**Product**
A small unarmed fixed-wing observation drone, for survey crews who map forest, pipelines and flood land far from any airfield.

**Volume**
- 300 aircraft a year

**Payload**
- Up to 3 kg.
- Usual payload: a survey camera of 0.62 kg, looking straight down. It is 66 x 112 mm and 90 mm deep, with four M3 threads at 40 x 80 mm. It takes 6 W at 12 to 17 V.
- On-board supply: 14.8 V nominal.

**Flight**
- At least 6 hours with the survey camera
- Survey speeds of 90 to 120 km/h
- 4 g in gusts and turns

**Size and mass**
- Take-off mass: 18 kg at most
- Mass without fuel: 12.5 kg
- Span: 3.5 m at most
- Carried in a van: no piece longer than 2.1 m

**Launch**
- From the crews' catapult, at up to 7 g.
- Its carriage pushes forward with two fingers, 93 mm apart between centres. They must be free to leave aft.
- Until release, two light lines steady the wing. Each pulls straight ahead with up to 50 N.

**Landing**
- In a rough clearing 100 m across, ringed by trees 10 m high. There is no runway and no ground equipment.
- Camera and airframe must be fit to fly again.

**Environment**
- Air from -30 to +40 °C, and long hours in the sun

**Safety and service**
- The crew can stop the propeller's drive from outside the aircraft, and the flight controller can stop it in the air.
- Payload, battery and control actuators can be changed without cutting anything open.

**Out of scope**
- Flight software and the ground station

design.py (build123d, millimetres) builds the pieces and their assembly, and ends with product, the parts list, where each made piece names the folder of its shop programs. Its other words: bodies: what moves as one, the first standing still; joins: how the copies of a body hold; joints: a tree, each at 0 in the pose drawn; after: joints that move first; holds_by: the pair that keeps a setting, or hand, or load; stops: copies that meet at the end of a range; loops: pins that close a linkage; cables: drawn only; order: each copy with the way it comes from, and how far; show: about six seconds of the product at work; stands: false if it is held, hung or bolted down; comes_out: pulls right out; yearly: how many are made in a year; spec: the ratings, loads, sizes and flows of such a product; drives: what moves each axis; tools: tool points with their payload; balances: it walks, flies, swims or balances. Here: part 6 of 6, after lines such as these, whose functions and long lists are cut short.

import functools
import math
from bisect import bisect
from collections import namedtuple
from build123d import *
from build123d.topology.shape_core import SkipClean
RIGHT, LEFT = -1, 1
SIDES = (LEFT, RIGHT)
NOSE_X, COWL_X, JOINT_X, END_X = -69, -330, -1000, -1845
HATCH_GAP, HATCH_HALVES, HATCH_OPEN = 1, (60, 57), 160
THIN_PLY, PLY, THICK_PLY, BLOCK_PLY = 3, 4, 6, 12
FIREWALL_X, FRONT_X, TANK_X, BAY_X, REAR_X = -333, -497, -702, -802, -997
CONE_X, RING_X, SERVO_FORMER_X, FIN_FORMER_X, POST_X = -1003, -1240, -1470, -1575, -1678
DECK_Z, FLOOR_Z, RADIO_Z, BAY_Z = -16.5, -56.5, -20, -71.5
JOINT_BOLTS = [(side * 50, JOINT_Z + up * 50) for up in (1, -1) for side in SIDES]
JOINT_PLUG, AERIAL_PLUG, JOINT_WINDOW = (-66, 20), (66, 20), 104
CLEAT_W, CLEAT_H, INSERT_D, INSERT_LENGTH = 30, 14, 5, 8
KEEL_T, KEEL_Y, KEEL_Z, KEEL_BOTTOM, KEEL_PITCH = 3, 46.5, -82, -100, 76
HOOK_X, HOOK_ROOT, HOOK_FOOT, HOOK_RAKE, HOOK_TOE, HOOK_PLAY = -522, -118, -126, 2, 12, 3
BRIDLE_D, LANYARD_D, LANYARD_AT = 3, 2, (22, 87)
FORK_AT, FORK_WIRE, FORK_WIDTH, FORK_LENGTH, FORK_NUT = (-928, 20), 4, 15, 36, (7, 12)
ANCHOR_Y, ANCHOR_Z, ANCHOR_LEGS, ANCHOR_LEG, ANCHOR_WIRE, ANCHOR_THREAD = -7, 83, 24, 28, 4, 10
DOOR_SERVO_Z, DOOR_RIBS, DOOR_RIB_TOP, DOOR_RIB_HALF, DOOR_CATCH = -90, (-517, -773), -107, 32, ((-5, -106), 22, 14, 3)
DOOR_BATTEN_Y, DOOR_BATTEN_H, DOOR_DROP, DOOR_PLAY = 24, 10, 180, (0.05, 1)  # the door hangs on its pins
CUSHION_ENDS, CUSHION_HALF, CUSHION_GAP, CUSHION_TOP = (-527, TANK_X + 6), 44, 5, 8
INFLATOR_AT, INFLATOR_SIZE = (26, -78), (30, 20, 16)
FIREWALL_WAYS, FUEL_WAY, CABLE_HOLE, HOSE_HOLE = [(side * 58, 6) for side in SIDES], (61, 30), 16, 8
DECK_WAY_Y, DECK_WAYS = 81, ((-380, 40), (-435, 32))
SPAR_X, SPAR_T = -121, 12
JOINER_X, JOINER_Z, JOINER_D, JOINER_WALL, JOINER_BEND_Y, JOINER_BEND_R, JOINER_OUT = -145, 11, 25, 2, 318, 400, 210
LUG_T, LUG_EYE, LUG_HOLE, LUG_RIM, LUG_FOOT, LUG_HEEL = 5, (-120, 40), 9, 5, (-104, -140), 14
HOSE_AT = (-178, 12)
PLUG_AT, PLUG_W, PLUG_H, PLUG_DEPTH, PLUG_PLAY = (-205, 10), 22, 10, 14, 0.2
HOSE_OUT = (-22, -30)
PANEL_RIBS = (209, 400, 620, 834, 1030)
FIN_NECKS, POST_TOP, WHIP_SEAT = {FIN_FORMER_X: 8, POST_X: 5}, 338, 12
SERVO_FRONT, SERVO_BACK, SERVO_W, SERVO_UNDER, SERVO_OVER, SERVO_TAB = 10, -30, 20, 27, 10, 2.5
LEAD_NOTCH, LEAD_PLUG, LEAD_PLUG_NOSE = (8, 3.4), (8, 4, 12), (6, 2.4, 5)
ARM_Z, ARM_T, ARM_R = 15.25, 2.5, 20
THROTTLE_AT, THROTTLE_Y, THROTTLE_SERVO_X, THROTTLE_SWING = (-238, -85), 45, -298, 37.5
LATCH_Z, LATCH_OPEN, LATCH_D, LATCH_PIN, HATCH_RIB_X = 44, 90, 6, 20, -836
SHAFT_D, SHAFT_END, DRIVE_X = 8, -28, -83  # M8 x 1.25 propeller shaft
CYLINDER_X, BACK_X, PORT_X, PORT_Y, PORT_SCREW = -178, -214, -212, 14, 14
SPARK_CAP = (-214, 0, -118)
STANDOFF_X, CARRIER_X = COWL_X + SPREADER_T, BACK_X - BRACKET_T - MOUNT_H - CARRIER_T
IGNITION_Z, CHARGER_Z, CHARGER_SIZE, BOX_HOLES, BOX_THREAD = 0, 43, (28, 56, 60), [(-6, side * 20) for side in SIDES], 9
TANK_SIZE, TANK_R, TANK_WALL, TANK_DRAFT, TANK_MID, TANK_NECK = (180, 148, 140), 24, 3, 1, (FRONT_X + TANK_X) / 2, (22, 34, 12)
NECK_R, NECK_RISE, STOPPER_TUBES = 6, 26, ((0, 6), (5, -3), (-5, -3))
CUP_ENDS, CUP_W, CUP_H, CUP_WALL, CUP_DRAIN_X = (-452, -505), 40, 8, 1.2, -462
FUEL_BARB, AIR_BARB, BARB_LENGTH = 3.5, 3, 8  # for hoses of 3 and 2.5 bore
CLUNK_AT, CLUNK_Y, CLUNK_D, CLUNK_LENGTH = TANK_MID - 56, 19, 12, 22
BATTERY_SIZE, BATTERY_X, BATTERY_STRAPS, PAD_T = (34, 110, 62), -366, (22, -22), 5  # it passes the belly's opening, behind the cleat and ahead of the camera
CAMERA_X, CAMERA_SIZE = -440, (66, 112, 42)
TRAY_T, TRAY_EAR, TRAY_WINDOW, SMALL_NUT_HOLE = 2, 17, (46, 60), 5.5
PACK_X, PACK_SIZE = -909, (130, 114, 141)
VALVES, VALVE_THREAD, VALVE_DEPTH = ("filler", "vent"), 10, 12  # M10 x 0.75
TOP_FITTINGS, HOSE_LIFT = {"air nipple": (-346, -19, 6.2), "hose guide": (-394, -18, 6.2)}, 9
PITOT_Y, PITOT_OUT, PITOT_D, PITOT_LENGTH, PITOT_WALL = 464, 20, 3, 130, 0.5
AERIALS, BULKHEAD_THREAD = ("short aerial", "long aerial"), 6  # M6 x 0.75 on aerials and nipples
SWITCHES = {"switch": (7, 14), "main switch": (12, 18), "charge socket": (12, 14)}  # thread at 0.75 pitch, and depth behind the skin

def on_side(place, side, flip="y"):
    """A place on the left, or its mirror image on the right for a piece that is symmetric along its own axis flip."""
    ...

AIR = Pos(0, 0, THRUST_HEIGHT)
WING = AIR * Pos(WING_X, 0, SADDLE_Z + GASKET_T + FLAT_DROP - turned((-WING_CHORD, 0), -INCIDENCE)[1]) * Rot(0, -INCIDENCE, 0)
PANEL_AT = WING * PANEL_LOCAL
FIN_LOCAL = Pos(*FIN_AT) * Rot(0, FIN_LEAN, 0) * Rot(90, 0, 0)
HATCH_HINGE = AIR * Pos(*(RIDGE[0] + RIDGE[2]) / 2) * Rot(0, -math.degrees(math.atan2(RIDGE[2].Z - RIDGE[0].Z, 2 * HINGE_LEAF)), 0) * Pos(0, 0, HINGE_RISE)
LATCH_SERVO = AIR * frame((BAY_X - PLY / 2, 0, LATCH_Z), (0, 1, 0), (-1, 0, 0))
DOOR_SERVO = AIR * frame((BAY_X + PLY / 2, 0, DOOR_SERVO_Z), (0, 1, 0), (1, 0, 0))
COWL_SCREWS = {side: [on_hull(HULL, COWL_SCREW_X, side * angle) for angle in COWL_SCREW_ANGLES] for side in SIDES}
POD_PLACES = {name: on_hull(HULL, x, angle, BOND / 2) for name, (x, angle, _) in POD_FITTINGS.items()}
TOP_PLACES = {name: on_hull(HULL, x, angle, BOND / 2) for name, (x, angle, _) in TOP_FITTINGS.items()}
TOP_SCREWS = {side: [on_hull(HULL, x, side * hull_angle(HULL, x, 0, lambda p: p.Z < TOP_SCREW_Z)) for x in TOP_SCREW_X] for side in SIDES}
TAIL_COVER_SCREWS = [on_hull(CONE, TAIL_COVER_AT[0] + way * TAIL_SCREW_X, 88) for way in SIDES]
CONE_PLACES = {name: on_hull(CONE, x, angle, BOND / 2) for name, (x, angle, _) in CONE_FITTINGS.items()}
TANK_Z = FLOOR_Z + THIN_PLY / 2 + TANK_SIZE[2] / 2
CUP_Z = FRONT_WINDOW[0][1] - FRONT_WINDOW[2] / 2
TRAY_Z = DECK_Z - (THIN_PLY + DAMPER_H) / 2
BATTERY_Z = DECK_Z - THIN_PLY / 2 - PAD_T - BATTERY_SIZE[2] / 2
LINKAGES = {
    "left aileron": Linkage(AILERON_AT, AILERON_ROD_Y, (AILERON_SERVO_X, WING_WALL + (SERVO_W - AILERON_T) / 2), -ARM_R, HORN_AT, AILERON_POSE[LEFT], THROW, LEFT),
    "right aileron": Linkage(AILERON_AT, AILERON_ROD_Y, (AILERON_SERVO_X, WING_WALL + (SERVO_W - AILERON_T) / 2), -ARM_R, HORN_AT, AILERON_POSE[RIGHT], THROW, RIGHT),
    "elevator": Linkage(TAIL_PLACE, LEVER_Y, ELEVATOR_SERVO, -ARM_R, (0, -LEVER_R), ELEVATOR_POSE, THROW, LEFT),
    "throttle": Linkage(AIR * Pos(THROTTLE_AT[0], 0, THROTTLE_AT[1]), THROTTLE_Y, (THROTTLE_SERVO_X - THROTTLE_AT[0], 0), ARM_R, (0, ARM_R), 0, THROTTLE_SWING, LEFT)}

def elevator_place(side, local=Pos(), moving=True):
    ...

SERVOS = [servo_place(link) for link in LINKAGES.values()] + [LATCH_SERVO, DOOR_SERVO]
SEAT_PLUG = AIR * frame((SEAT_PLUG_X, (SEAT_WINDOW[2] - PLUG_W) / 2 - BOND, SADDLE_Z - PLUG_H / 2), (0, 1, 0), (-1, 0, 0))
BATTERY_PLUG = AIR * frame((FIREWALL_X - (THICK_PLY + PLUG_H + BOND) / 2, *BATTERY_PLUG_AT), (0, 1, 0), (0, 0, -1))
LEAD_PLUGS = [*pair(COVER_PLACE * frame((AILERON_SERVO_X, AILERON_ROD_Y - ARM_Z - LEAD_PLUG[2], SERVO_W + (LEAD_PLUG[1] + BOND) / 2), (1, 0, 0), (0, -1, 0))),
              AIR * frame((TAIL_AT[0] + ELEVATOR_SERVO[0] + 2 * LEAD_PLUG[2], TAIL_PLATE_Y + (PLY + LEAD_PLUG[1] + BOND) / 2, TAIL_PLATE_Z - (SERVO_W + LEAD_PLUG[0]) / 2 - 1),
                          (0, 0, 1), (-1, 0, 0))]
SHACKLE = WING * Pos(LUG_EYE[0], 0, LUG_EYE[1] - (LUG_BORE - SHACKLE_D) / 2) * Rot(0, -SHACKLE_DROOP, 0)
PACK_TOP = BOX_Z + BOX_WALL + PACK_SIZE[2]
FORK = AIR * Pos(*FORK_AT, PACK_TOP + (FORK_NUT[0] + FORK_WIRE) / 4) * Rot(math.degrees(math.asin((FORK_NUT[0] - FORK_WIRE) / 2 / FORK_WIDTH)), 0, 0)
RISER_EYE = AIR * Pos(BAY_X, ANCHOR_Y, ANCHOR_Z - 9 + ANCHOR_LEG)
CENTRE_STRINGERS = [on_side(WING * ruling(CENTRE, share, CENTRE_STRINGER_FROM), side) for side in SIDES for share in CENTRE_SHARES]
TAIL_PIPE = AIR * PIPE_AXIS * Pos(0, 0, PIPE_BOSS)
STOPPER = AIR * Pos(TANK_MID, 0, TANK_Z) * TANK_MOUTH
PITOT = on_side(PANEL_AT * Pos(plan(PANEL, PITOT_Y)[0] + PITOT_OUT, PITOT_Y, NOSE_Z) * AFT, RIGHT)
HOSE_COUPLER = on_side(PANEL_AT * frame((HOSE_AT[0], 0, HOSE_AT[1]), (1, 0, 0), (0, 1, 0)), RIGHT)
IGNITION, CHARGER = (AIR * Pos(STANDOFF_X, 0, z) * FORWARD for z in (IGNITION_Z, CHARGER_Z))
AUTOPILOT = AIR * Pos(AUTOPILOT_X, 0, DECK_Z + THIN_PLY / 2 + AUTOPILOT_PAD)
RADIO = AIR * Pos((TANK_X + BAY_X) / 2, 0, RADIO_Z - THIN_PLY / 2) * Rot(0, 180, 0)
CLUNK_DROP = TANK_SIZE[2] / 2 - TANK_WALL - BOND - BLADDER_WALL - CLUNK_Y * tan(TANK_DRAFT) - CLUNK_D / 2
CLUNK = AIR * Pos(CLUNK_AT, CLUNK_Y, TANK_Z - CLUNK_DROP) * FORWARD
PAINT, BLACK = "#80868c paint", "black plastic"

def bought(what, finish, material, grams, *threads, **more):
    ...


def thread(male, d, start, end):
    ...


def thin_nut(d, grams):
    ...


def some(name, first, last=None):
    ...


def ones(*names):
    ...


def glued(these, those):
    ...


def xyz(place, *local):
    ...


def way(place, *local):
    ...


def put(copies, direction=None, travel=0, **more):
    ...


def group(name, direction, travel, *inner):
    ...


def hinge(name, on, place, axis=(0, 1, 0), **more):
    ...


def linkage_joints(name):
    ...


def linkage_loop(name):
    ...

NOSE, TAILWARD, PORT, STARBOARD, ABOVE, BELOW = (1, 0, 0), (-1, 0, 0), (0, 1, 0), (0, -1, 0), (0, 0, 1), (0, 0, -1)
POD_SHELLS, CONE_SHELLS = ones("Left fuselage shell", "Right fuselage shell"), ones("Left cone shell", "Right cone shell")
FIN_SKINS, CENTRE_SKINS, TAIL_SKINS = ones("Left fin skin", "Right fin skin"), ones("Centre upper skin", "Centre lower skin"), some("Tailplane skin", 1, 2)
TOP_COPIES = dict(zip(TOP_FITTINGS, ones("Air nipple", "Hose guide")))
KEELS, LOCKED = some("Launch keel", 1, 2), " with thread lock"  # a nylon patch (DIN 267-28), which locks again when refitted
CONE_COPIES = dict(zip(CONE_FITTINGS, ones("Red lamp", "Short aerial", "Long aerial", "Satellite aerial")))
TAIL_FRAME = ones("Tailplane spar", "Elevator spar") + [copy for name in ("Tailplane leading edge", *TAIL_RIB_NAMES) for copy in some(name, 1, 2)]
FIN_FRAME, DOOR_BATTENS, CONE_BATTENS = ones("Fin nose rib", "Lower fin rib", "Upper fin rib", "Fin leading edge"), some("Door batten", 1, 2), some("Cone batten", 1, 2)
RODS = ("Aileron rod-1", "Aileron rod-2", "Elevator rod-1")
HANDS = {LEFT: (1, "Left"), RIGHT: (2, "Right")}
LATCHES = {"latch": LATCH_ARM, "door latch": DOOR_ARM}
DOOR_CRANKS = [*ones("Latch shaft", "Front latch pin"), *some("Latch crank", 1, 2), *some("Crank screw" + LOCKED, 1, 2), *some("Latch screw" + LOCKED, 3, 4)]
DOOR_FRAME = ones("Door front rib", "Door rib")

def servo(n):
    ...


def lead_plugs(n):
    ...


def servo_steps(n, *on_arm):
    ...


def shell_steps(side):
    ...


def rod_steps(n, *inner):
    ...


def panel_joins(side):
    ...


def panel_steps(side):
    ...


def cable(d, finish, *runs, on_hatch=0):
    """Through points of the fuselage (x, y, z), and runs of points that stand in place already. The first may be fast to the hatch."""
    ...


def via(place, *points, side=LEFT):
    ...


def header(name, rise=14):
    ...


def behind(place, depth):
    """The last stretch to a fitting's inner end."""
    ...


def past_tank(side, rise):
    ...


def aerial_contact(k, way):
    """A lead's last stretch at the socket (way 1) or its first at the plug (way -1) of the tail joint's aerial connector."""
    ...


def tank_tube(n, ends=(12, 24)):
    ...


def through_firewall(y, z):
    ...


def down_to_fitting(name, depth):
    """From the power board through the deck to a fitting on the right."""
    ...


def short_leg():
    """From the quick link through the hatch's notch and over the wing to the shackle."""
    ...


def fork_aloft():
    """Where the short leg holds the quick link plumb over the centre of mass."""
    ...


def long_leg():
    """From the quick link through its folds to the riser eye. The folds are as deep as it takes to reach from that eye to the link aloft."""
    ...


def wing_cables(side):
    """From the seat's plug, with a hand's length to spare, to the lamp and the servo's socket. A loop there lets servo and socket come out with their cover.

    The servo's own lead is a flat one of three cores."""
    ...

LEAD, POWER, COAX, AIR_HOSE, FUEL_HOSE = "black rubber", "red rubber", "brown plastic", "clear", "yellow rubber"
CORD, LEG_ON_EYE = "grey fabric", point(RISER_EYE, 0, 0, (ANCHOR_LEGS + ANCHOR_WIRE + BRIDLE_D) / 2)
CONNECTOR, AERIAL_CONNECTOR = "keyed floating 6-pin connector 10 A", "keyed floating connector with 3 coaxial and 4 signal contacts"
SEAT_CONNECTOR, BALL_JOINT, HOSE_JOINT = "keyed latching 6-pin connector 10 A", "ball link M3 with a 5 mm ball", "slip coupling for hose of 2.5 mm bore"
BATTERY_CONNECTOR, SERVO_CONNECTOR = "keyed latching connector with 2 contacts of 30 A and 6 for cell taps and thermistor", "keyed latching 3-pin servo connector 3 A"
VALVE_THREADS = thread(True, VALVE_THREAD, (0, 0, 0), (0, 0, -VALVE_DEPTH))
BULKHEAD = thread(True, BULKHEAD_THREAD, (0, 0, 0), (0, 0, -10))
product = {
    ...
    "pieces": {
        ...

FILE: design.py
        "Vent valve": bought("two-way petrol tank vent valve, opens at 0.05 bar outward and 0.01 bar inward, barbed for hose of 3 mm bore", "aluminium", "aluminium 6061-T6", 6,
                             VALVE_THREADS),
        "Valve nut": thin_nut(VALVE_THREAD, 0.8),
        "Drain nipple": bought("open bulkhead nipple, barbed for hose of 3 mm bore", "black anodised aluminium", "aluminium 6061-T6", 3, BULKHEAD),
        "Air nipple": bought("bulkhead elbow, barbed for hose of 2.5 mm bore", "black anodised aluminium", "aluminium 6061-T6", 3, BULKHEAD),
        "Hose guide": bought("bulkhead guide eye for 4 mm hose", "black anodised aluminium", "aluminium 6061-T6", 2.5, BULKHEAD),
        "Hose coupler": bought(HOSE_JOINT + ", spigot", "white plastic", "PA6", 0.5),
        "Hose socket": bought(HOSE_JOINT + ", socket", "black rubber", "rubber NBR", 0.6),
        "Static port": bought("static pressure port 6 mm, barbed for hose of 2.5 mm bore", "aluminium", "aluminium 6061-T6", 1),
        "Long aerial": bought("rod aerial 150 mm with bulkhead thread", BLACK, "TPU", 14, BULKHEAD),
        "Short aerial": bought("stub aerial 52 mm with bulkhead thread", BLACK, "TPU", 6, BULKHEAD),
        "Bulkhead nut": thin_nut(BULKHEAD_THREAD, 0.5),
        "Satellite aerial": bought("satellite positioning receiver with aerial, 28 mm, 5 V", PAINT, "ABS", 16),
        "Fin whip": bought("whip aerial 46 mm", BLACK, "stainless steel 304", 1),
        "Plug": bought(CONNECTOR + ", plug", "green plastic", "PA6", 3),
        "Socket": bought(CONNECTOR + ", socket", "green plastic", "PA6", 3),
        "Aerial plug": bought(AERIAL_CONNECTOR + ", plug", BLACK, "PA6", 5),
        "Aerial socket": bought(AERIAL_CONNECTOR + ", socket", BLACK, "PA6", 5),
        "Seat plug": bought(SEAT_CONNECTOR, "green plastic", "PA6", 3),
        "Seat socket": bought(SEAT_CONNECTOR, "green plastic", "PA6", 3),
        "Battery plug": bought(BATTERY_CONNECTOR, "yellow plastic", "PA6", 6),
        "Battery socket": bought(BATTERY_CONNECTOR, "yellow plastic", "PA6", 6),
        "Servo plug": bought(SERVO_CONNECTOR, BLACK, "PA6", 0.6),
        "Servo socket": bought(SERVO_CONNECTOR, BLACK, "PA6", 0.6),
        "Dowel": {"bought": "ISO2338 6x16"},
        "T-nut": bought("T-nut M5", "zinc steel", "mild steel S235", 2.3, thread(False, 5, (0, 0, -1.2), (0, 0, 5.5))),
        "Small T-nut": bought("short T-nut M4", "zinc steel", "mild steel S235", 1.2, thread(False, 4, (0, 0, -1), (0, 0, THIN_PLY))),
        "Cleat insert": bought("knurled insert M3, 5 x 8, for bonding", "brass", "brass C360", 0.8, thread(False, 3, (0, 0, 0), (0, 0, INSERT_LENGTH))),
        "Washer": {"bought": "ISO7089 M5"},
        "Wave washer": {"bought": "DIN137 M3"},
        "Wing bolt" + LOCKED: {"bought": "ISO4762 M5x25"},
        "Tail bolt" + LOCKED: {"bought": "ISO4762 M5x16"},
        "Standoff screw" + LOCKED: {"bought": "ISO4762 M5x25"},
        "Mount screw" + LOCKED: {"bought": "ISO4762 M5x10"},
        "Weight screw" + LOCKED: {"bought": "ISO4762 M5x12"},
        "Engine screw" + LOCKED: {"bought": "ISO4762 M4x12"},
        "Spinner screw" + LOCKED: {"bought": "ISO4762 M4x30"},
        "Panel screw" + LOCKED: {"bought": "ISO4762 M4x12"},
        "Box screw" + LOCKED: {"bought": "ISO4762 M3x16"},
        "Crank screw" + LOCKED: {"bought": "ISO4762 M3x8"},
        "Deck screw" + LOCKED: {"bought": "ISO7380 M3x6"},
        "Latch screw" + LOCKED: {"bought": "ISO7380 M3x6"},
        "Tray screw" + LOCKED: {"bought": "ISO7380 M4x16"},
        "Floor screw" + LOCKED: {"bought": "ISO7380 M4x6"},
        "Belly screw" + LOCKED: {"bought": "ISO7380 M3x10"},
        "Hinge screw": {"bought": "TAPPING 2.9x13"},
        "Port screw": {"bought": "ISO4762 M3x10"},
        "Eye nut": {"bought": "ISO10511 M4"},
        "Servo screw": {"bought": "TAPPING 2.2x9.5"},
        "Cover screw": {"bought": "TAPPING 2.2x6.5"},
        "Shield screw": {"bought": "TAPPING 2.2x6.5"},
        "Horn screw": {"bought": "TAPPING 2.2x6.5"},
        "Cowl screw": {"bought": "TAPPING 2.9x13"}},
    "bodies": {
        "airframe": ["Firewall-1"],
        "propeller": ones("Crankshaft", "Generator rotor", "Spinner backplate", "Propeller", "Propeller washer", "Propeller nut", "Spinner", "Spinner screw" + LOCKED),
        **{f"{hand.lower()} aileron": [f"{hand} aileron-1", f"Control horn-{n}", *some("Hinge eye", 4 * n - 3, 4 * n), *some("Horn screw", 2 * n - 1, 2 * n)]
           for n, hand in HANDS.values()},
        "elevator": some("Elevator", 1, 2) + ones("Elevator wire", "Elevator lever") + some("Hinge eye", 9, 12),
        **{name + " arm": [f"Servo output-{n}"] for n, name in enumerate(list(LINKAGES)[:3], 1)},
        **{name + " rod": [RODS[n - 1], *some("Rod keeper", 2 * n - 1, 2 * n)] for n, name in enumerate(list(LINKAGES)[:3], 1)},
        "throttle": ["Throttle lever-1", "Ball stud-2", "Ball nut-2"],
        "throttle arm": ["Servo output-4", "Ball stud-1", "Ball nut-1"],
        "throttle rod": ["Throttle rod-1", *some("Ball socket", 1, 2), *some("Link nut", 1, 2)],
        **{name: [f"Servo output-{n + 4}", f"Latch pin-{n}", f"Latch screw{LOCKED}-{n}"] + DOOR_CRANKS * (name == "door latch") for n, name in enumerate(LATCHES, 1)},
        "shackle": ones("Shackle", "Shackle pin"),
        "cushion door": ones("Cushion door", "Cushion bag") + DOOR_FRAME + DOOR_BATTENS,
        "hatch": [*ones("Parachute hatch", "Hatch rib", "Hatch spine", "Hatch hinge leaf"), "Hinge block-2", *some("Hinge screw", 3, 4)]},
    "joins": [
        *glued(POD_SHELLS, ones("Firewall", "Front former", "Tank former", "Bay former", "Rear former", "Equipment deck", "Tank floor", "Hinge block")),
        *glued(POD_SHELLS[:1], [POD_SHELLS[1], *ones("Left cover rail", "Left seat rail")]),
        *glued(POD_SHELLS[1:], ones("Right cover rail", "Right seat rail", "Green lamp", "Blue lamp", "Static port")),
        *glued(["Left cowl-1"], ["Right cowl-1"]), *glued(ones("Left cowl", "Right cowl"), ones("Cowl spine", "Cowl keel")),
        *glued(["Window frame-1"], ones("Camera cover", "Window pane")), *glued(["Camera cover-1"], some("Bumper", 1, 4)),
        *([f"Cleat-{n}", f"Cleat insert-{n}", "glue"] for n in (1, 2)),
        *glued(["Firewall-1"], ones("Cowl ring", "Throttle plate", "Cleat", "Equipment deck", "Spreader plate", "Battery socket") + some("Crush bush", 1, 4)),
        *glued(["Front former-1"], ones("Equipment deck", "Tank floor", "Wing seat", "Tank pad", "Drip cup", "Latch bush") + ["Cleat-2"]),
        *glued(KEELS, ones("Front former", "Tank floor", "Tank former")),
        *glued(["Tank former-1"], ones("Tank floor", "Radio deck", "Wing seat") + ["Tank pad-2"]),
        *glued(["Bay former-1"], ones("Radio deck", "Bay floor", "Anchor block")), *glued(some("Anchor packer", 1, 2), ones("Bay former", "Anchor block", "Riser eye")),
        *glued(["Rear former-1"], ["Socket-3", *ones("Bay floor", "Aerial socket", "Hinge block")]), *glued(["Anchor block-1"], ["Riser eye-1"]),
        *glued(["Wing seat-1"], ones("Seat gasket", "Left seat rail", "Right seat rail", "Seat socket")),
        *glued(["Equipment deck-1"], ones("Autopilot pad", "Battery pad") + some("Battery stop", 1, 2)), *glued(["Autopilot pad-1"], ["Autopilot-1"]),
        *glued(["Radio deck-1"], ["Telemetry radio-1"]),  # by self-adhesive hook-and-loop tape, which parts by hand
        *[[f"Servo doubler-{n}", f"{name}-1", "glue"] for n, name in enumerate(("Elevator plate", "Throttle plate", "Bay former", "Bay former"), 1)],
        *glued(["Tank floor-1"], ones("Landing cushion", "Cushion panel")), ["Cushion bag-1", "Cushion door-1", "glue"],  # by hook-and-loop tape
        *glued(["Cushion door-1"], DOOR_FRAME + DOOR_BATTENS), *glued(DOOR_FRAME, DOOR_BATTENS),
        *[[f"Servo plug-{n}", f"Servo case-{n}", "glue"] for n in (1, 2)], ["Servo socket-3", "Elevator plate-1", "glue"],
        *glued(["Parachute hatch-1"], ones("Hatch rib", "Hatch spine") + ["Hinge block-2"]), *glued(["Hatch spine-1"], ["Hatch rib-1", "Hinge block-2"]),
        *glued(CONE_SHELLS, ones("Cone former", "Cone ring", "Servo former", "Fin former", "Fin post", "Tail saddle", "Tail cap") + CONE_BATTENS),
        *glued(CONE_BATTENS, ones("Cone ring", "Servo former")),
        *glued(CONE_SHELLS[:1], [CONE_SHELLS[1], "Tail servo frame-1"]), *glued(CONE_SHELLS[1:], ones("Red lamp", "Satellite aerial")), *glued(CONE_SHELLS, TAIL_SKINS),
        *([skin, shell, "glue"] for skin, shell in zip(FIN_SKINS, CONE_SHELLS)), *glued(["Fin cuff-1"], CONE_SHELLS),
        *glued(["Cone former-1"], ["Plug-3", "Aerial plug-1", "Dowel-3", "Dowel-4"]), *glued(["Elevator plate-1"], ones("Servo former", "Fin former")),
        *glued(FIN_SKINS, ones("Fin former", "Fin post") + FIN_FRAME), *glued(FIN_SKINS[:1], FIN_SKINS[1:]),
        *glued(["Fin post-1"], ones("Fin whip", "Lower fin rib", "Upper fin rib")), *glued(["Fin nose rib-1"], ["Fin former-1"]),
        *glued(TAIL_SKINS, TAIL_FRAME), *glued(TAIL_SKINS[:1], [TAIL_SKINS[1], "Fin post-1"]), *glued(TAIL_SKINS[1:], ["Tail saddle-1"]),
        *glued(["Elevator spar-1"], some("Hinge fork", 9, 12)), *glued(["Elevator-1"], some("Hinge eye", 9, 10)), *glued(["Elevator-2"], some("Hinge eye", 11, 12)),
        *glued(["Elevator wire-1"], some("Elevator", 1, 2)),
        ["Elevator lever-1", "Elevator wire-1", "solder"],  # silver-brazed by torch
        *glued(CENTRE_SKINS, some("Centre rib", 1, 4) + some("End rib", 1, 2) + ["Centre leading edge-1"]),
        *glued(CENTRE_SKINS[:1], [CENTRE_SKINS[1], *some("Centre stringer", 1, 8)]), *glued(["Centre leading edge-1"], some("Centre rib", 1, 4)),
        *glued(some("Centre stringer", 1, 4), ["Centre rib-1", "Centre rib-3"]), *glued(some("Centre stringer", 5, 8), ["Centre rib-2", "Centre rib-4"]),
        *glued(["Bridle lug-1"], ["Wing joiner-1", "Bolt block-2", "Lug bush-1"]),
        *glued(["Wing joiner-1"], some("Centre rib", 1, 4) + some("Joiner end", 1, 2)), *glued(some("Bolt block", 1, 2), some("Centre rib", 1, 2) + CENTRE_SKINS[1:]),
        *glued(CENTRE_SKINS[1:], ["Red lamp-2", "Green lamp-2"]), *panel_joins(LEFT), *panel_joins(RIGHT),
        *glued(["Main spar-2"], ["Pitot tube-1"]), *glued(["End rib-2"], ["Hose coupler-1"]), *glued(["Root rib-2"], ["Hose socket-1"]),
        ["Generator stator-1", "Engine-1", "glue"],  # retaining compound for 200 C
        *[[f"Rod keeper-{k + 1}", RODS[k // 2], "clamp"] for k in range(6)],
        *[[f"T-nut-{n}", "Wing seat-1" if n < 5 else "Cone former-1", "press"] for n in range(1, 9)],  # their prongs are driven into the plywood
        *[[f"Small T-nut-{n}", "Equipment deck-1" if n < 5 else "Bay floor-1", "press"] for n in range(1, 7)],
        ["Tank stopper-1", "Fuel bladder-1", "press"],  # its own screw swells it once it is in
        ["Fuel pickup-1", "Fuel bladder-1", "rests"], ["Parachute-1", "Parachute box-1", "rests"],
        ["Quick link-1", "Parachute-1", "rests"]],
    "joints": [
        hinge("propeller", "airframe", AIR * Pos(DRIVE_X, 0, 0), NOSE),
        *[joint for name in LINKAGES for joint in linkage_joints(name)],
        *[hinge(name, "airframe", arm * Pos(0, 0, ARM_Z), (0, 0, 1), range=[0, LATCH_OPEN]) for name, arm in LATCHES.items()],
        {"name": "cushion door", "type": "slide", "on": "airframe", "moves": "cushion door", "at": xyz(AIR, sum(CUSHION_ENDS) / 2, 0, DOOR_SERVO_Z), "axis": list(BELOW),
         "range": [0, DOOR_DROP], "comes_out": True, "after": {"door latch": LATCH_OPEN}, "holds_by": "load"},  # once both pins have left its hooks, the filling cushion pushes it out
        hinge("shackle", "airframe", SHACKLE, slack=True),
        hinge("hatch", "airframe", HATCH_HINGE, (0, -1, 0), range=[0, HATCH_OPEN], after={"latch": LATCH_OPEN})],  # its hinge's spring and the air throw it open
    "loops": [linkage_loop(name) for name in LINKAGES],
    "stops": [{"joint": "hatch", "at": HATCH_OPEN, "between": ["Hatch hinge leaf-1", "Hatch hinge base-1"]}],
    "drives": [
        {"joint": "propeller", "by": ["Engine-1", "Crankshaft-1"], "rated": 2.6, "peak": 3.1, "speed": 48000},
        *[{"joint": name, "by": servo(n), "rated": 0.8, "peak": 1.3, "speed": 400} for n, name in enumerate([*LINKAGES, *LATCHES], 1)]],
    "tools": [{"on": "Camera-1", "at": xyz(AIR, CAMERA_X, 0, TRAY_Z - CAMERA_SIZE[2]), "payload_kg": 3}],  # the whole allowance, taken at the camera
    "balances": True,
    "stands": False,  # it has no undercarriage: on the ground it lies in a cradle or on the catapult
    # Supply: the generator (100 W) feeds the charger, and both it (5 A fuse) and the battery (14.8 V, 5 Ah, main switch, 7 A fuse) feed the power board's bus.
    #   The battery has a fuse and a plug of its own; the charge socket in the left wall reaches its poles and cell taps with the main switch off.
    #   6.5 V, 3 A: the two aileron servos, 1.4 A each at stall, by the wing lead and the seat's connector. All servo pulses come from the autopilot.
    #   6.5 V, 3 A: the elevator and throttle servos, by the tail and throttle leads.
    #   6.5 V, 3 A, for recovery alone: the hatch's latch servo, the door's latch servo and the cushion's inflator, 1.4 A each, one after another,
    #     each by its own lead and its own pulse.
    #   6.5 V, fused at 1 A: the ignition unit (0.6 A) through its outside switch and a relay that the autopilot holds shut; either stops the engine.
    #     The blue lamp shows it live. The Hall sensor goes to the ignition unit, whose speed pulse lets the autopilot hold the engine to 8000 rpm by the throttle.
    #   5 V, 2 A: autopilot 0.5 A, radio 0.4 A and satellite receiver (both by way of the autopilot), relay coil, four lamps of 10 mA.
    #   5 V, 2 A, from a module with a fuse of its own: the autopilot's second input, by the recovery lead. If the first 5 V rail fails, the relay drops and the engine stops.
    #   The leads of three wires, and those of switch and lamps, each have a plug of another family, which fits no other header.
    #   14.8 V, fused at 1 A: the camera. The two air hoses go to the autopilot's airspeed sensor.
    "cables": [
        cable(5, POWER, header("battery"), (-376, 64, 27), (-388, 78, 12), (-392, DECK_WAY_Y, DECK_Z), via(AIR * POD_PLACES["main switch"], (0, -6, -12))),
        cable(5, POWER, via(AIR * POD_PLACES["main switch"], (6, 0, -12)), (-372, 75, -38), (-353, 67, -44), via(BATTERY_PLUG, (6, 0, -PLUG_DEPTH - 10), (6, 0, -PLUG_DEPTH))),
        cable(3, POWER, via(AIR * POD_PLACES["charge socket"], (0, 0, -SWITCHES["charge socket"][1]), (3, 0, -SWITCHES["charge socket"][1] - 6)), (-350, 61, -53), (-343, 50, -53),
              via(BATTERY_PLUG, (-4, 0, -PLUG_DEPTH - 7), (-4, 0, -PLUG_DEPTH))),
        cable(5, POWER, via(BATTERY_PLUG, (0, 0, PLUG_DEPTH), (0, 0, PLUG_DEPTH + 2)), (-358, 43, -115), (-375, 42, -99), (-375, 42, BATTERY_Z - BATTERY_SIZE[2] / 2)),
        cable(4, POWER, header("charger"), (-372, 56, 26), (-356, 59, 14), through_firewall(59.5, 8), (-315, 54, 16), (-318, 50, 34), (-320, 46, 47), (-321, 38, 50), (-321, 28, 50)),
        cable(4, LEAD, (-104, 18, 12), (-116, 19, 14), (-140, 18, 28), (-175, 10, 40), (-240, 6, 43), (STANDOFF_X + CHARGER_SIZE[2], 6, 43)),
        cable(2.5, LEAD, (-122, 0, 21), (-134, -1, 24), (-170, -8, 36), (-230, -10, 36), (-285, -12, 11), via(IGNITION, (-8, -12, 22))),
        cable(5, LEAD, via(IGNITION, (8, -10, 22)), (-292, -10, -12), (-275, -8, -40), (-270, -6, -85), (-258, -2, -112), (-232, 0, -121), SPARK_CAP),
        cable(3, LEAD, header("ignition", 10), (-355, -50, 20), (-350, -57, 10), through_firewall(-58, 6), (-317, -51, 4), (-317, -38, 3), (-317, -28, 3)),
        cable(3, LEAD, header("throttle", 10), (-355, 47, 18), (-350, 55, 7), through_firewall(56.5, 3.5), (-310, 47, -6), (-298, 20, -30), (-292, 12, -60), (-292, 12, -75)),
        cable(3, LEAD, header("camera", 10), (-420, 38, 26), (-433, 18, 14), (-433, 14, -10), (-433, 14, TRAY_Z - TRAY_T / 2)),
        cable(4, LEAD, header("autopilot", 12), (-434, 0, 24), (-444, 0, 16), via(AUTOPILOT, (17, 0, 18))),
        cable(3, LEAD, header("recovery", 12), (-372, 13, 24), (-430, 11, 26), (-444, 10, 17), via(AUTOPILOT, (17, 10, 18))),
        down_to_fitting("green lamp", 9), down_to_fitting("blue lamp", 9), down_to_fitting("switch", SWITCHES["switch"][1]),
        cable(5, LEAD, header("wing"), (-440, -26, 36), (-470, -20, 62), (FRONT_X, -6, 74), (-524, 4, 91), (-546, 16, 95), behind(SEAT_PLUG, PLUG_DEPTH)),
        *wing_cables(LEFT), *wing_cables(RIGHT),
        cable(3, LEAD, header("latch"), (-444, 50, 22), (-470, 72, 22), past_tank(LEFT, 8), (-740, 46, 34),
              via(LATCH_SERVO, (-10, 0, -SERVO_UNDER - 12), (-10, 0, -SERVO_UNDER))),
        cable(3, LEAD, header("door"), (-444, 56, 18), (-470, 74, 17), past_tank(LEFT, 3), (-744, 77, -6), (-772, 62, -42), (BAY_X, 24, -46), (-822, 14, -52), (-834, 6, -70),
              via(DOOR_SERVO, (-4, 0, -SERVO_UNDER - 11), (-10, 0, -SERVO_UNDER))),
        cable(3, LEAD, header("cushion"), (-428, 66, 20), (-434, DECK_WAY_Y, -4), (-437, DECK_WAY_Y, -28), (-456, 70, -66), (-482, 36, -77),
              (FRONT_X, *INFLATOR_AT), (CUSHION_ENDS[0], *INFLATOR_AT)),
        cable(4, LEAD, header("tail"), (-450, -66, 26), past_tank(RIGHT, 5), (BAY_X, -66, 16), (PACK_X, *JOINT_PLUG), (JOINT_X + PLUG_DEPTH, *JOINT_PLUG)),
        cable(3, LEAD, (JOINT_X - PLUG_DEPTH, *JOINT_PLUG), (-1050, -60, 20), (RING_X, -32, 20), (-1420, 2, 8), (SERVO_FORMER_X, 0.5, 6), behind(LEAD_PLUGS[2], LEAD_PLUG[2])),
        # The elevator servo's own lead is a flat one of three cores, with a loop that lets it come out through its cover's opening.
        cable(1.5, LEAD, via(SERVOS[2], (SERVO_BACK, 0, -18), (SERVO_BACK - 6, 0, -18)), (-1484, -28, 10), (-1488, -26, -4), (-1510, -18, -10), (-1526, -11, -6), (-1530, -8, 1),
              via(LEAD_PLUGS[2], (0, 0, LEAD_PLUG[2] + 6), (0, 0, LEAD_PLUG[2]))),
        cable(2, LEAD, (JOINT_X - PLUG_DEPTH, JOINT_PLUG[0], 13), (-1030, -62, 8), (-1044, -30, -35), behind(AIR * CONE_PLACES["red lamp"], 9)),
        cable(3, LEAD, via(AUTOPILOT, (-14, 40, 10), (-14, 52, 11)), (-480, 74, 5), past_tank(LEFT, -7), (-726, 74, -8), (-738, 58, -28), via(RADIO, (-10, 36, 8), (-10, 21, 8))),
        cable(2.5, LEAD, via(AUTOPILOT, (-6, 40, 14), (-6, 52, 16)), (-476, 75, 11), past_tank(LEFT, -2), aerial_contact(3, 1)),
        cable(2.5, COAX, via(RADIO, (4, 21, 8), (4, 44, 8)), (-764, 65, -22), (-782, 69, 4), aerial_contact(2, 1)),
        cable(2.5, COAX, via(RADIO, (14, 21, 8), (14, 44, 8)), (-772, 62, -22), (-786, 64, 0), aerial_contact(1, 1)),
        cable(2.5, COAX, via(RADIO, (24, 21, 8), (24, 44, 8)), (-781, 60, -22), (-790, 62, -3), aerial_contact(0, 1)),
        cable(2.5, LEAD, aerial_contact(3, -1), (-1070, 36, 34), behind(AIR * CONE_PLACES["satellite aerial"], 8)),
        cable(1.8, COAX, aerial_contact(2, -1), (RING_X, 26, 30), (SERVO_FORMER_X, 14, 32), (FIN_FORMER_X, 8, 34),
              (-1610, 3, 42), (POST_X + 14, 0, 42), (POST_X + 4, 0, 52), (POST_X + 4, 0, 70), (POST_X + 9, 0, POST_TOP - 22), (POST_X + 1, 0, POST_TOP - 8)),
        cable(2.5, COAX, aerial_contact(1, -1), (-1130, 30, -8), behind(AIR * CONE_PLACES["long aerial"], 10)),
        cable(2.5, COAX, aerial_contact(0, -1), (-1060, 30, -20), behind(AIR * CONE_PLACES["short aerial"], 10)),
        # The pitot hose is pushed on before the panel is closed. It leaves the centre section under its nose, and is pushed on to the air nipple when the wing is on.
        cable(4, AIR_HOSE, via(PITOT, (0, 0, PITOT_LENGTH), (0, 0, PITOT_LENGTH + 8)),
              via(PANEL_AT, (-172, 440, 6), (-172, PANEL_RIBS[1], 8), (-186, 370, 9), (-220, 330, 7), (-222, 300, 7), (-222, 240, 7),
                  (-214, PANEL_RIBS[0], 6), (HOSE_AT[0], 60, HOSE_AT[1]), (HOSE_AT[0], 12 + BARB_LENGTH, HOSE_AT[1]), side=RIGHT)),
        cable(4, AIR_HOSE, behind(HOSE_COUPLER, THICK_PLY + BARB_LENGTH)[::-1],
              via(WING, (-180, 250, 10), (-184, 190, 8), (-186, 52, 8), (-180, 34, 11), (-164, 33, 22), (JOINER_X, 33, 26), (-120, 34, 20), (-70, 33, 12), (-34, 31, 7), side=RIGHT),
              via(WING, (HOSE_OUT[0] - 1, HOSE_OUT[1], -4), (HOSE_OUT[0] + 2, HOSE_OUT[1], -13)), (-422, -30, 103), via(AIR * TOP_PLACES["hose guide"], (-8, 0, HOSE_LIFT), (8, 0, HOSE_LIFT)),
              via(AIR * TOP_PLACES["air nipple"], (-8 - BARB_LENGTH, 0, HOSE_LIFT), (-4 - BARB_LENGTH, 0, HOSE_LIFT))),
        cable(4, AIR_HOSE, behind(AIR * TOP_PLACES["air nipple"], 10 + BARB_LENGTH)[::-1], (-366, -18, 38), (-426, -14, 32), (-443, -12, 20), via(AUTOPILOT, (17, -12, 18))),
        cable(4, AIR_HOSE, behind(AIR * POD_PLACES["static port"], 4 + BARB_LENGTH)[::-1], (-818, -58, -18), (-814, -60, 2), (BAY_X, -64, 8), past_tank(RIGHT, -5)[::-1], (-474, -74, 6),
              via(AUTOPILOT, (0, -52, 10), (0, -40, 10))),
        # Every joint of a fuel hose in the bay lies over the drip cup or at the left wall, aft of the board; the feed passes beside the board unbroken.
        cable(5, FUEL_HOSE, tank_tube(1), (-456, 10, 34), (-440, 44, 29), (-420, 68, 31), (-396, 73, 36), (-362, 65, 34), through_firewall(*FUEL_WAY), (-300, 58, 22), (-268, 36, -4),
              (-246, 12, -28), (THROTTLE_AT[0], PORT_Y - 8, -50), (THROTTLE_AT[0], PORT_Y - 8, THROTTLE_AT[1] + 18)),
        # The filler is shut unless its probe is in. The vent's hose loops above the full level, and its valve stays shut under the fuel's head (0.015 bar) in any attitude.
        cable(5, FUEL_HOSE, tank_tube(0), (-456, 14, 41), (-443, 36, 36), behind(AIR * POD_PLACES["filler"], VALVE_DEPTH + BARB_LENGTH)),
        cable(5, FUEL_HOSE, tank_tube(2), (-460, -1, 58), (-462, 4, 80), (-466, 20, 92), (-466, 35, 78), (-464, 39, 50), behind(AIR * POD_PLACES["vent"], VALVE_DEPTH + BARB_LENGTH)),
        cable(5, FUEL_HOSE, via(AIR, *((CUP_DRAIN_X, CUP_W / 2 + y, CUP_Z + 2 * CUP_WALL) for y in (BARB_LENGTH, 2 * BARB_LENGTH))),
              behind(AIR * POD_PLACES["drain"], 10 + BARB_LENGTH)),
        # Inside the bladder: the feed from the pickup, the filler down to the floor, and the vent up to the roof
        cable(5, FUEL_HOSE, tank_tube(1, (-18, -30)), (-556, 0, 20), (-580, 12, -22), via(CLUNK, (0, 0, CLUNK_LENGTH + 22), (0, 0, CLUNK_LENGTH + 8))),
        cable(5, FUEL_HOSE, tank_tube(0, (-18, -30)), (-546, 14, 20), (-546, 26, TANK_Z - TANK_SIZE[2] / 2 + 8)),
        cable(5, FUEL_HOSE, tank_tube(2, (-18, -30)), (-542, -3, 60), (-546, 0, TANK_Z + TANK_SIZE[2] / 2 - 6)),

        # The parachute's bridle, of aramid cord for 7 kN. Pulled aft, the short leg to the wing's lug takes the opening shock while the long one is slack.
        # In the descent both are taut, and the aircraft hangs level. The wing parts at the shackle, and the parachute's riser at the quick link.
        cable(BRIDLE_D, CORD, short_leg()), cable(BRIDLE_D, CORD, long_leg()),
        cable(BRIDLE_D, CORD, via(FORK, (4 - FORK_LENGTH / 2, 0, 3), (-FORK_LENGTH / 2 - 3, 0, 3), (-FORK_LENGTH / 2 - 8, 0, -FORK_NUT[0] / 2))),
        # The hatch draws the pilot chute out by this lanyard as it opens.
        cable(LANYARD_D, CORD, (HATCH_RIB_X + 3, *LANYARD_AT), (HATCH_RIB_X - 6, *LANYARD_AT), (-870, 28, 79), (-890, 32, PACK_TOP), on_hatch=2)],
    "order": [
        put("Firewall-1"), put("Cowl ring-1", NOSE, 30), put("Throttle plate-1", NOSE, 30),
        put(some("Crush bush", 1, 4) + ["Battery socket-1"], TAILWARD, 15), put("Spreader plate-1", NOSE, 30), put(ones("Ignition unit", "Charger"), NOSE, 30),
        put(some("Box screw" + LOCKED, 1, 4), TAILWARD, 20), put([*some("Cable grommet", 1, 2), "Hose grommet-1"], NOSE, 20),
        put("Heat shield-1", NOSE, 30), put(some("Shield screw", 1, 2), NOSE, 15),
        put(some("Engine standoff", 1, 4), NOSE, 30), put(some("Washer", 9, 12), TAILWARD, 10), put(some("Standoff screw" + LOCKED, 1, 4), TAILWARD, 30),
        put("Weight carrier-1", NOSE, 30), put(some("Rubber mount", 1, 4), NOSE, 20), *servo_steps(4),
        *group("engine", NOSE, 130, put(ones("Engine", "Crankshaft")), put("Generator stator-1", NOSE, 90), put("Generator rotor-1", NOSE, 90),
               put(ones("Carburettor", "Throttle lever"), TAILWARD, 30), put("Silencer-1", TAILWARD, 30), put(some("Wave washer", 1, 4), TAILWARD, 5),
               put(some("Port screw", 1, 4), TAILWARD, 15), put("Engine bracket-1", TAILWARD, 30), put(some("Engine screw" + LOCKED, 1, 4), TAILWARD, 20)),
        put(some("Mount screw" + LOCKED, 1, 4), NOSE, 15),
        *group("throttle link", PORT, 15, put("Throttle rod-1"), put("Link nut-1", TAILWARD, 15), put("Link nut-2", NOSE, 15),
               put(["Ball stud-1", "Ball socket-1"], TAILWARD, 15), put(["Ball stud-2", "Ball socket-2"], NOSE, 15)),
        put(some("Ball nut", 1, 2), path=[[0, -6, 0], [0, 0, 10], [0, 90, 0]]), put("Cleat-1", TAILWARD, 20), put("Cleat insert-1", BELOW, 15),
        *group("equipment", TAILWARD, 30, put("Equipment deck-1"), put(some("Board spacer", 1, 4), ABOVE, 15), put(some("Deck screw" + LOCKED, 5, 8), BELOW, 15),
               put(some("Small T-nut", 1, 4), ABOVE, 15),
               put(["Battery pad-1", *some("Battery stop", 1, 2)], BELOW, 70),
               put("Power board-1", ABOVE, 20), put(some("Deck screw" + LOCKED, 1, 4), ABOVE, 15), put("Autopilot pad-1", ABOVE, 30), put("Autopilot-1", ABOVE, 30)),
        *group("front frame", TAILWARD, 40, put("Front former-1"), put("Cleat-2", NOSE, 20), put("Cleat insert-2", BELOW, 15), put("Tank pad-1", TAILWARD, 20),
               put("Drip cup-1", NOSE, 20), put("Latch bush-1", TAILWARD, 15)),
        *group("tank", TAILWARD, 40, put("Fuel tank-1"), put("Tank floor-1", BELOW, 20), put(some("Tank strap", 1, 2), in_place="threaded"), put(KEELS, BELOW, 20)),
        *group("latch shaft", TAILWARD, 220, put("Latch shaft-1"), put("Latch crank-1", NOSE, 35), put(f"Crank screw{LOCKED}-1", BELOW, 25),
               put("Front latch pin-1", TAILWARD, 10), put(f"Latch screw{LOCKED}-3", NOSE, 15)),
        *group("tank frame", TAILWARD, 90, put("Tank former-1"), put("Tank pad-2", NOSE, 20)),
        put("Latch crank-2", TAILWARD, 20), put(f"Crank screw{LOCKED}-2", BELOW, 25),
        *group("wing seat", ABOVE, 30, put("Wing seat-1"), put(some("T-nut", 1, 4) + ones("Left seat rail", "Right seat rail"), BELOW, 15),
               put(ones("Seat socket", "Seat plug"), ABOVE, 15)),
        *group("radio", TAILWARD, 40, put("Radio deck-1"), put("Telemetry radio-1", BELOW, 20)),
        put(ones("Landing cushion", "Cushion panel", "Cushion bag"), BELOW, 90),
        {"group": "door", "steps": [put("Cushion door-1"), put(DOOR_FRAME, ABOVE, 30), put(DOOR_BATTENS, ABOVE, 30)]},
        put("@door", path=[[-6, 0, 0], [0, 0, -40]]),
        *group("bay frame", TAILWARD, 50, put("Bay former-1"), put("Anchor block-1", NOSE, 40), put("Anchor packer-1", NOSE, 30), put("Anchor packer-2", TAILWARD, 30),
               *servo_steps(5, put("Latch pin-1", TAILWARD, 10), put(f"Latch screw{LOCKED}-1", NOSE, 15)),
               *servo_steps(6, put("Latch pin-2", NOSE, 10), put(f"Latch screw{LOCKED}-2", TAILWARD, 15))),
        put(f"Latch screw{LOCKED}-4", path=[[7, 0, 0], [0, 14, 8], [0, 120, 0]]),
        *group("bay floor", TAILWARD, 30, put("Bay floor-1"), put(some("Small T-nut", 5, 6), BELOW, 15)),
        put("Rear former-1", TAILWARD, 30), put(["Socket-3", "Aerial socket-1"], TAILWARD, 30), put("Hinge block-1", NOSE, 20),
        *shell_steps(RIGHT), put("Riser eye-1", ABOVE, 50), put(some("Eye nut", 1, 2), path=[[0, 0, -6.5], [0, 140, 0]]), *shell_steps(LEFT),
        put("Fuel bladder-1", in_place="threaded"),  # rolled up, through the wing seat's window and the hand hole; a cord draws its neck home, and air spreads it
        put("Fuel pickup-1", path=[[0, 0, CLUNK_DROP + NECK_RISE], [0, -CLUNK_Y, 0], [200, 0, 0], [0, 0, 120]]), put("Tank stopper-1", path=[[40, 0, 0], [0, 0, 120]]),
        *group("top cover", ABOVE, 50, put("Top cover-1"), *(put(copy, way(TOP_PLACES[name], 0, 0, 1), 25) for name, copy in TOP_COPIES.items()),
               *(put(f"Bulkhead nut-{n}", way(place, 0, 0, -1), 15) for n, place in enumerate(TOP_PLACES.values(), 3))),
        *(put(f"Cover screw-{n}", way(place, 0, 0, 1), 15) for n, place in enumerate(TOP_SCREWS[LEFT] + TOP_SCREWS[RIGHT], 9)),
        *group("payload", BELOW, 120, put("Payload tray-1"), put("Camera-1", BELOW, 20), put(some("Deck screw" + LOCKED, 9, 12), ABOVE, 15),
               put(some("Camera damper", 1, 4), ABOVE, 15), put(some("Camera damper", 5, 8), BELOW, 15), put(some("Damper sleeve", 1, 4), ABOVE, 15)),
        put(some("Damper washer", 1, 4), BELOW, 110), put(some("Tray screw" + LOCKED, 1, 4), BELOW, 120),
        put("Battery-1", BELOW, 120), put(some("Battery strap", 1, 2), in_place="threaded"), put("Battery plug-1", path=[[0, 0, -8], [-20, 0, 0], [0, 0, -50]]),
        *group("camera cover", BELOW, 30, put("Camera cover-1"), put("Window frame-1", ABOVE, 15), put("Window pane-1", ABOVE, 15),
               put(some("Bumper", 1, 4), BELOW, 15)),
        put(some("Belly screw" + LOCKED, 1, 2), BELOW, 20),
        *group("tail", TAILWARD, 40,
               put("Right cone shell-1"), *(put(copy, way(CONE_PLACES[name], 0, 0, 1), 25) for name, copy in CONE_COPIES.items()),
               *(put(f"Bulkhead nut-{n}", way(CONE_PLACES[name], 0, 0, -1), 15) for n, name in enumerate(AERIALS, 1)),
               *group("cone frame", PORT, 200, put("Cone former-1"), put(some("T-nut", 5, 8), TAILWARD, 15), put(some("Dowel", 3, 4), NOSE, 20), put(["Plug-3", "Aerial plug-1"], NOSE, 30)),
               *group("elevator servo", PORT, 200, put("Elevator plate-1"), *servo_steps(3), put(lead_plugs(3), PORT, 30), put("Servo former-1", NOSE, 20), put("Fin former-1", TAILWARD, 20),
                      put(CONE_BATTENS[0], ABOVE, 20), put("Cone ring-1", BELOW, 20), put(CONE_BATTENS[1], BELOW, 20)),
               put("Tail saddle-1", PORT, 100),
               *group("tailplane", PORT, 560, put(TAIL_SKINS[1]), put(TAIL_FRAME[:2], ABOVE, 30), put(TAIL_FRAME[2:], ABOVE, 30), put(TAIL_SKINS[0], ABOVE, 30)),
               put("Fin post-1", PORT, 100), put("Fin whip-1", ABOVE, 30),
               *group("elevator lever", PORT, 100, put("Elevator wire-1"), put("Elevator lever-1", way(elevator_place(LEFT), -1, 0, 0), 20)),
               *rod_steps(3), *group("left cone shell", PORT, 560, put("Left cone shell-1"), put("Tail servo frame-1", STARBOARD, 60)),
               put("Tail servo cover-1", PORT, 20), *(put(f"Cover screw-{n}", way(place, 0, 0, 1), 15) for n, place in enumerate(TAIL_COVER_SCREWS, 13)),
               put(some("Hinge fork", 9, 12) + some("Hinge eye", 9, 12), TAILWARD, 70),
               put(some("Elevator", 1, 2), way(elevator_place(LEFT), -1, 0, 0), 90),
               put(FIN_FRAME[0], NOSE, 20), put(FIN_FRAME[1:3], TAILWARD, 20), put(FIN_FRAME[3], NOSE, 20),
               put("Tail cap-1", TAILWARD, 30), put("Left fin skin-1", PORT, 40), put("Right fin skin-1", STARBOARD, 40), put("Fin cuff-1", way(FIN_LOCAL, 0, 1, 0), 340)),
        *(put(copy, path=[[60, 0, 0], [0, -y, 0], [0, 0, 220]]) for n, (y, _) in enumerate(JOINT_BOLTS, 1) for copy in (f"Washer-{n + 4}", f"Tail bolt{LOCKED}-{n}")),
        put("Parachute box-1", ABOVE, 200), put(some("Floor screw" + LOCKED, 1, 2), ABOVE, 200), put("Parachute-1", ABOVE, 200), put("Quick link-1", ABOVE, 40),
        {"group": "hatch", "steps": [put("Parachute hatch-1"), put("Hatch rib-1", BELOW, 40), put("Hinge block-2", BELOW, 40), put("Hatch spine-1", BELOW, 40)]},
        put("@hatch", path=[[0, -10, 0], [0, 0, 60]]),
        put(ones("Hatch hinge base", "Hatch hinge leaf"), ABOVE, 20), put(some("Hinge screw", 1, 4), way(HATCH_HINGE, 0, 0, 1), 20),
        put("Seat gasket-1", ABOVE, 20),
        *group("centre section", ABOVE, 40,
               put("Wing joiner-1"), put(["Bridle lug-1", *some("Centre rib", 1, 4)], along="Wing joiner-1"),
               *(put(f"End rib-{n}", way(on_side(PANEL_AT, side), 0, side, 0), 250) for side, (n, _) in HANDS.items()),
               *(put([f"Socket-{n}", f"Dowel-{n}"], way(on_side(PANEL_AT, side), 0, side, 0), 30) for side, (n, _) in HANDS.items()),
               *(put(f"Joiner end-{n}", way(on_side(PANEL_AT, side), 0, side, 0), 40) for side, (n, _) in HANDS.items()),
               put("Hose coupler-1", way(HOSE_COUPLER, 0, 0, 1), 30), put(some("Bolt block", 1, 2), BELOW, 30), put(some("Nose block", 1, 2), way(WING, 1, 0, 0), 50),
               put("Centre leading edge-1", way(WING, 1, 0, 0), 20), *(put(f"Centre stringer-{n}", way(place, 1, 0, 0), 20) for n, place in enumerate(CENTRE_STRINGERS, 1)),
               put(CENTRE_SKINS[1], way(WING, 0, 0, -1), 40), put(["Red lamp-2", "Green lamp-2"], BELOW, 20), put(CENTRE_SKINS[0], way(WING, 0, 0, 1), 60),
               put(some("Wing loop", 1, 2), way(WING, 1, 0, 0), 60), put("Lug bush-1", STARBOARD, 15)),
        put(some("Washer", 1, 4), ABOVE, 40), put(some("Wing bolt" + LOCKED, 1, 4), ABOVE, 50),
        put("Shackle-1", ABOVE, 30), put("Shackle pin-1", STARBOARD, 30),
        *panel_steps(LEFT), *panel_steps(RIGHT),
        put(some("Trim weight", 1, 2), BELOW, 150), put(some("Weight screw" + LOCKED, 1, 2), PORT, 20), put(some("Weight screw" + LOCKED, 3, 4), STARBOARD, 20),
        *group("cowl", NOSE, 320, put("Left cowl-1"), put(ones("Cowl spine", "Cowl keel"), STARBOARD, 20), put("Right cowl-1", STARBOARD, 20)),
        put("Tail pipe-1", way(TAIL_PIPE, 0, 0, 1), 50),
        *(put(f"Cowl screw-{n}", way(place, 0, 0, 1), 20) for n, place in enumerate(COWL_SCREWS[LEFT] + COWL_SCREWS[RIGHT], 1)),
        *(put(copy, NOSE, 70) for copy in ones("Spinner backplate", "Propeller", "Propeller washer", "Propeller nut", "Spinner", "Spinner screw" + LOCKED))],
    "show": [
        {"move": {"throttle": 30, "propeller": 720}, "seconds": 1, "steady": True},
        {"move": {"propeller": 1800, "left aileron": 26, "right aileron": -9, "elevator": 15}, "seconds": 1.2, "steady": True},
        {"move": {"propeller": 2880, "left aileron": -14, "right aileron": 31, "elevator": -25}, "seconds": 1.2, "steady": True},
        {"move": {"propeller": 3240, "throttle": -35, "left aileron": 6, "right aileron": 11, "elevator": -5}, "seconds": 1},
        {"move": {"latch": LATCH_OPEN}, "seconds": 0.6}, {"move": {"hatch": HATCH_OPEN}, "seconds": 1}, {"move": {"door latch": LATCH_OPEN}, "seconds": 0.6},
        {"move": {"cushion door": 48}, "seconds": 0.6}],
    "spec": {"size": [1866, 3100, None], "grams": 12500, "volts": 14.8,  # the mass is without fuel
             # At 18 kg: 7 g on the catapult, 4 g in flight, and 6 g aft as the parachute opens. Only the aircraft's own inertia answers these loads, no support
             "loads": [*({"on": keel, "newtons": 650, "way": list(NOSE), "at": xyz(AIR, HOOK_X - 2, side * KEEL_Y, (HOOK_ROOT + HOOK_FOOT) / 2)} for keel, side in zip(KEELS, SIDES)),
                       *({"on": f"Main spar-{n}", "newtons": 260, "way": list(ABOVE), "at": xyz(on_side(PANEL_AT, side), SPAR_X, side * 540, JOINER_Z)} for side, (n, _) in HANDS.items()),
                       {"on": "Bridle lug-1", "newtons": 1060, "way": [-0.94, 0, 0.34], "at": xyz(WING, LUG_EYE[0] - LUG_HOLE / 2, 0, LUG_EYE[1])},
                       {"on": "Riser eye-1", "newtons": 560, "way": [round(v, 2) for v in (fork_aloft() - LEG_ON_EYE).normalized()], "at": xyz(RISER_EYE, 0, 0, ANCHOR_LEGS / 2)}],
             "flows": [{"of": "petrol", "bar": 0.1, "in": xyz(STOPPER, *STOPPER_TUBES[0], 10), "out": xyz(STOPPER, *STOPPER_TUBES[1], 10), "bore": 2.5}]},
}
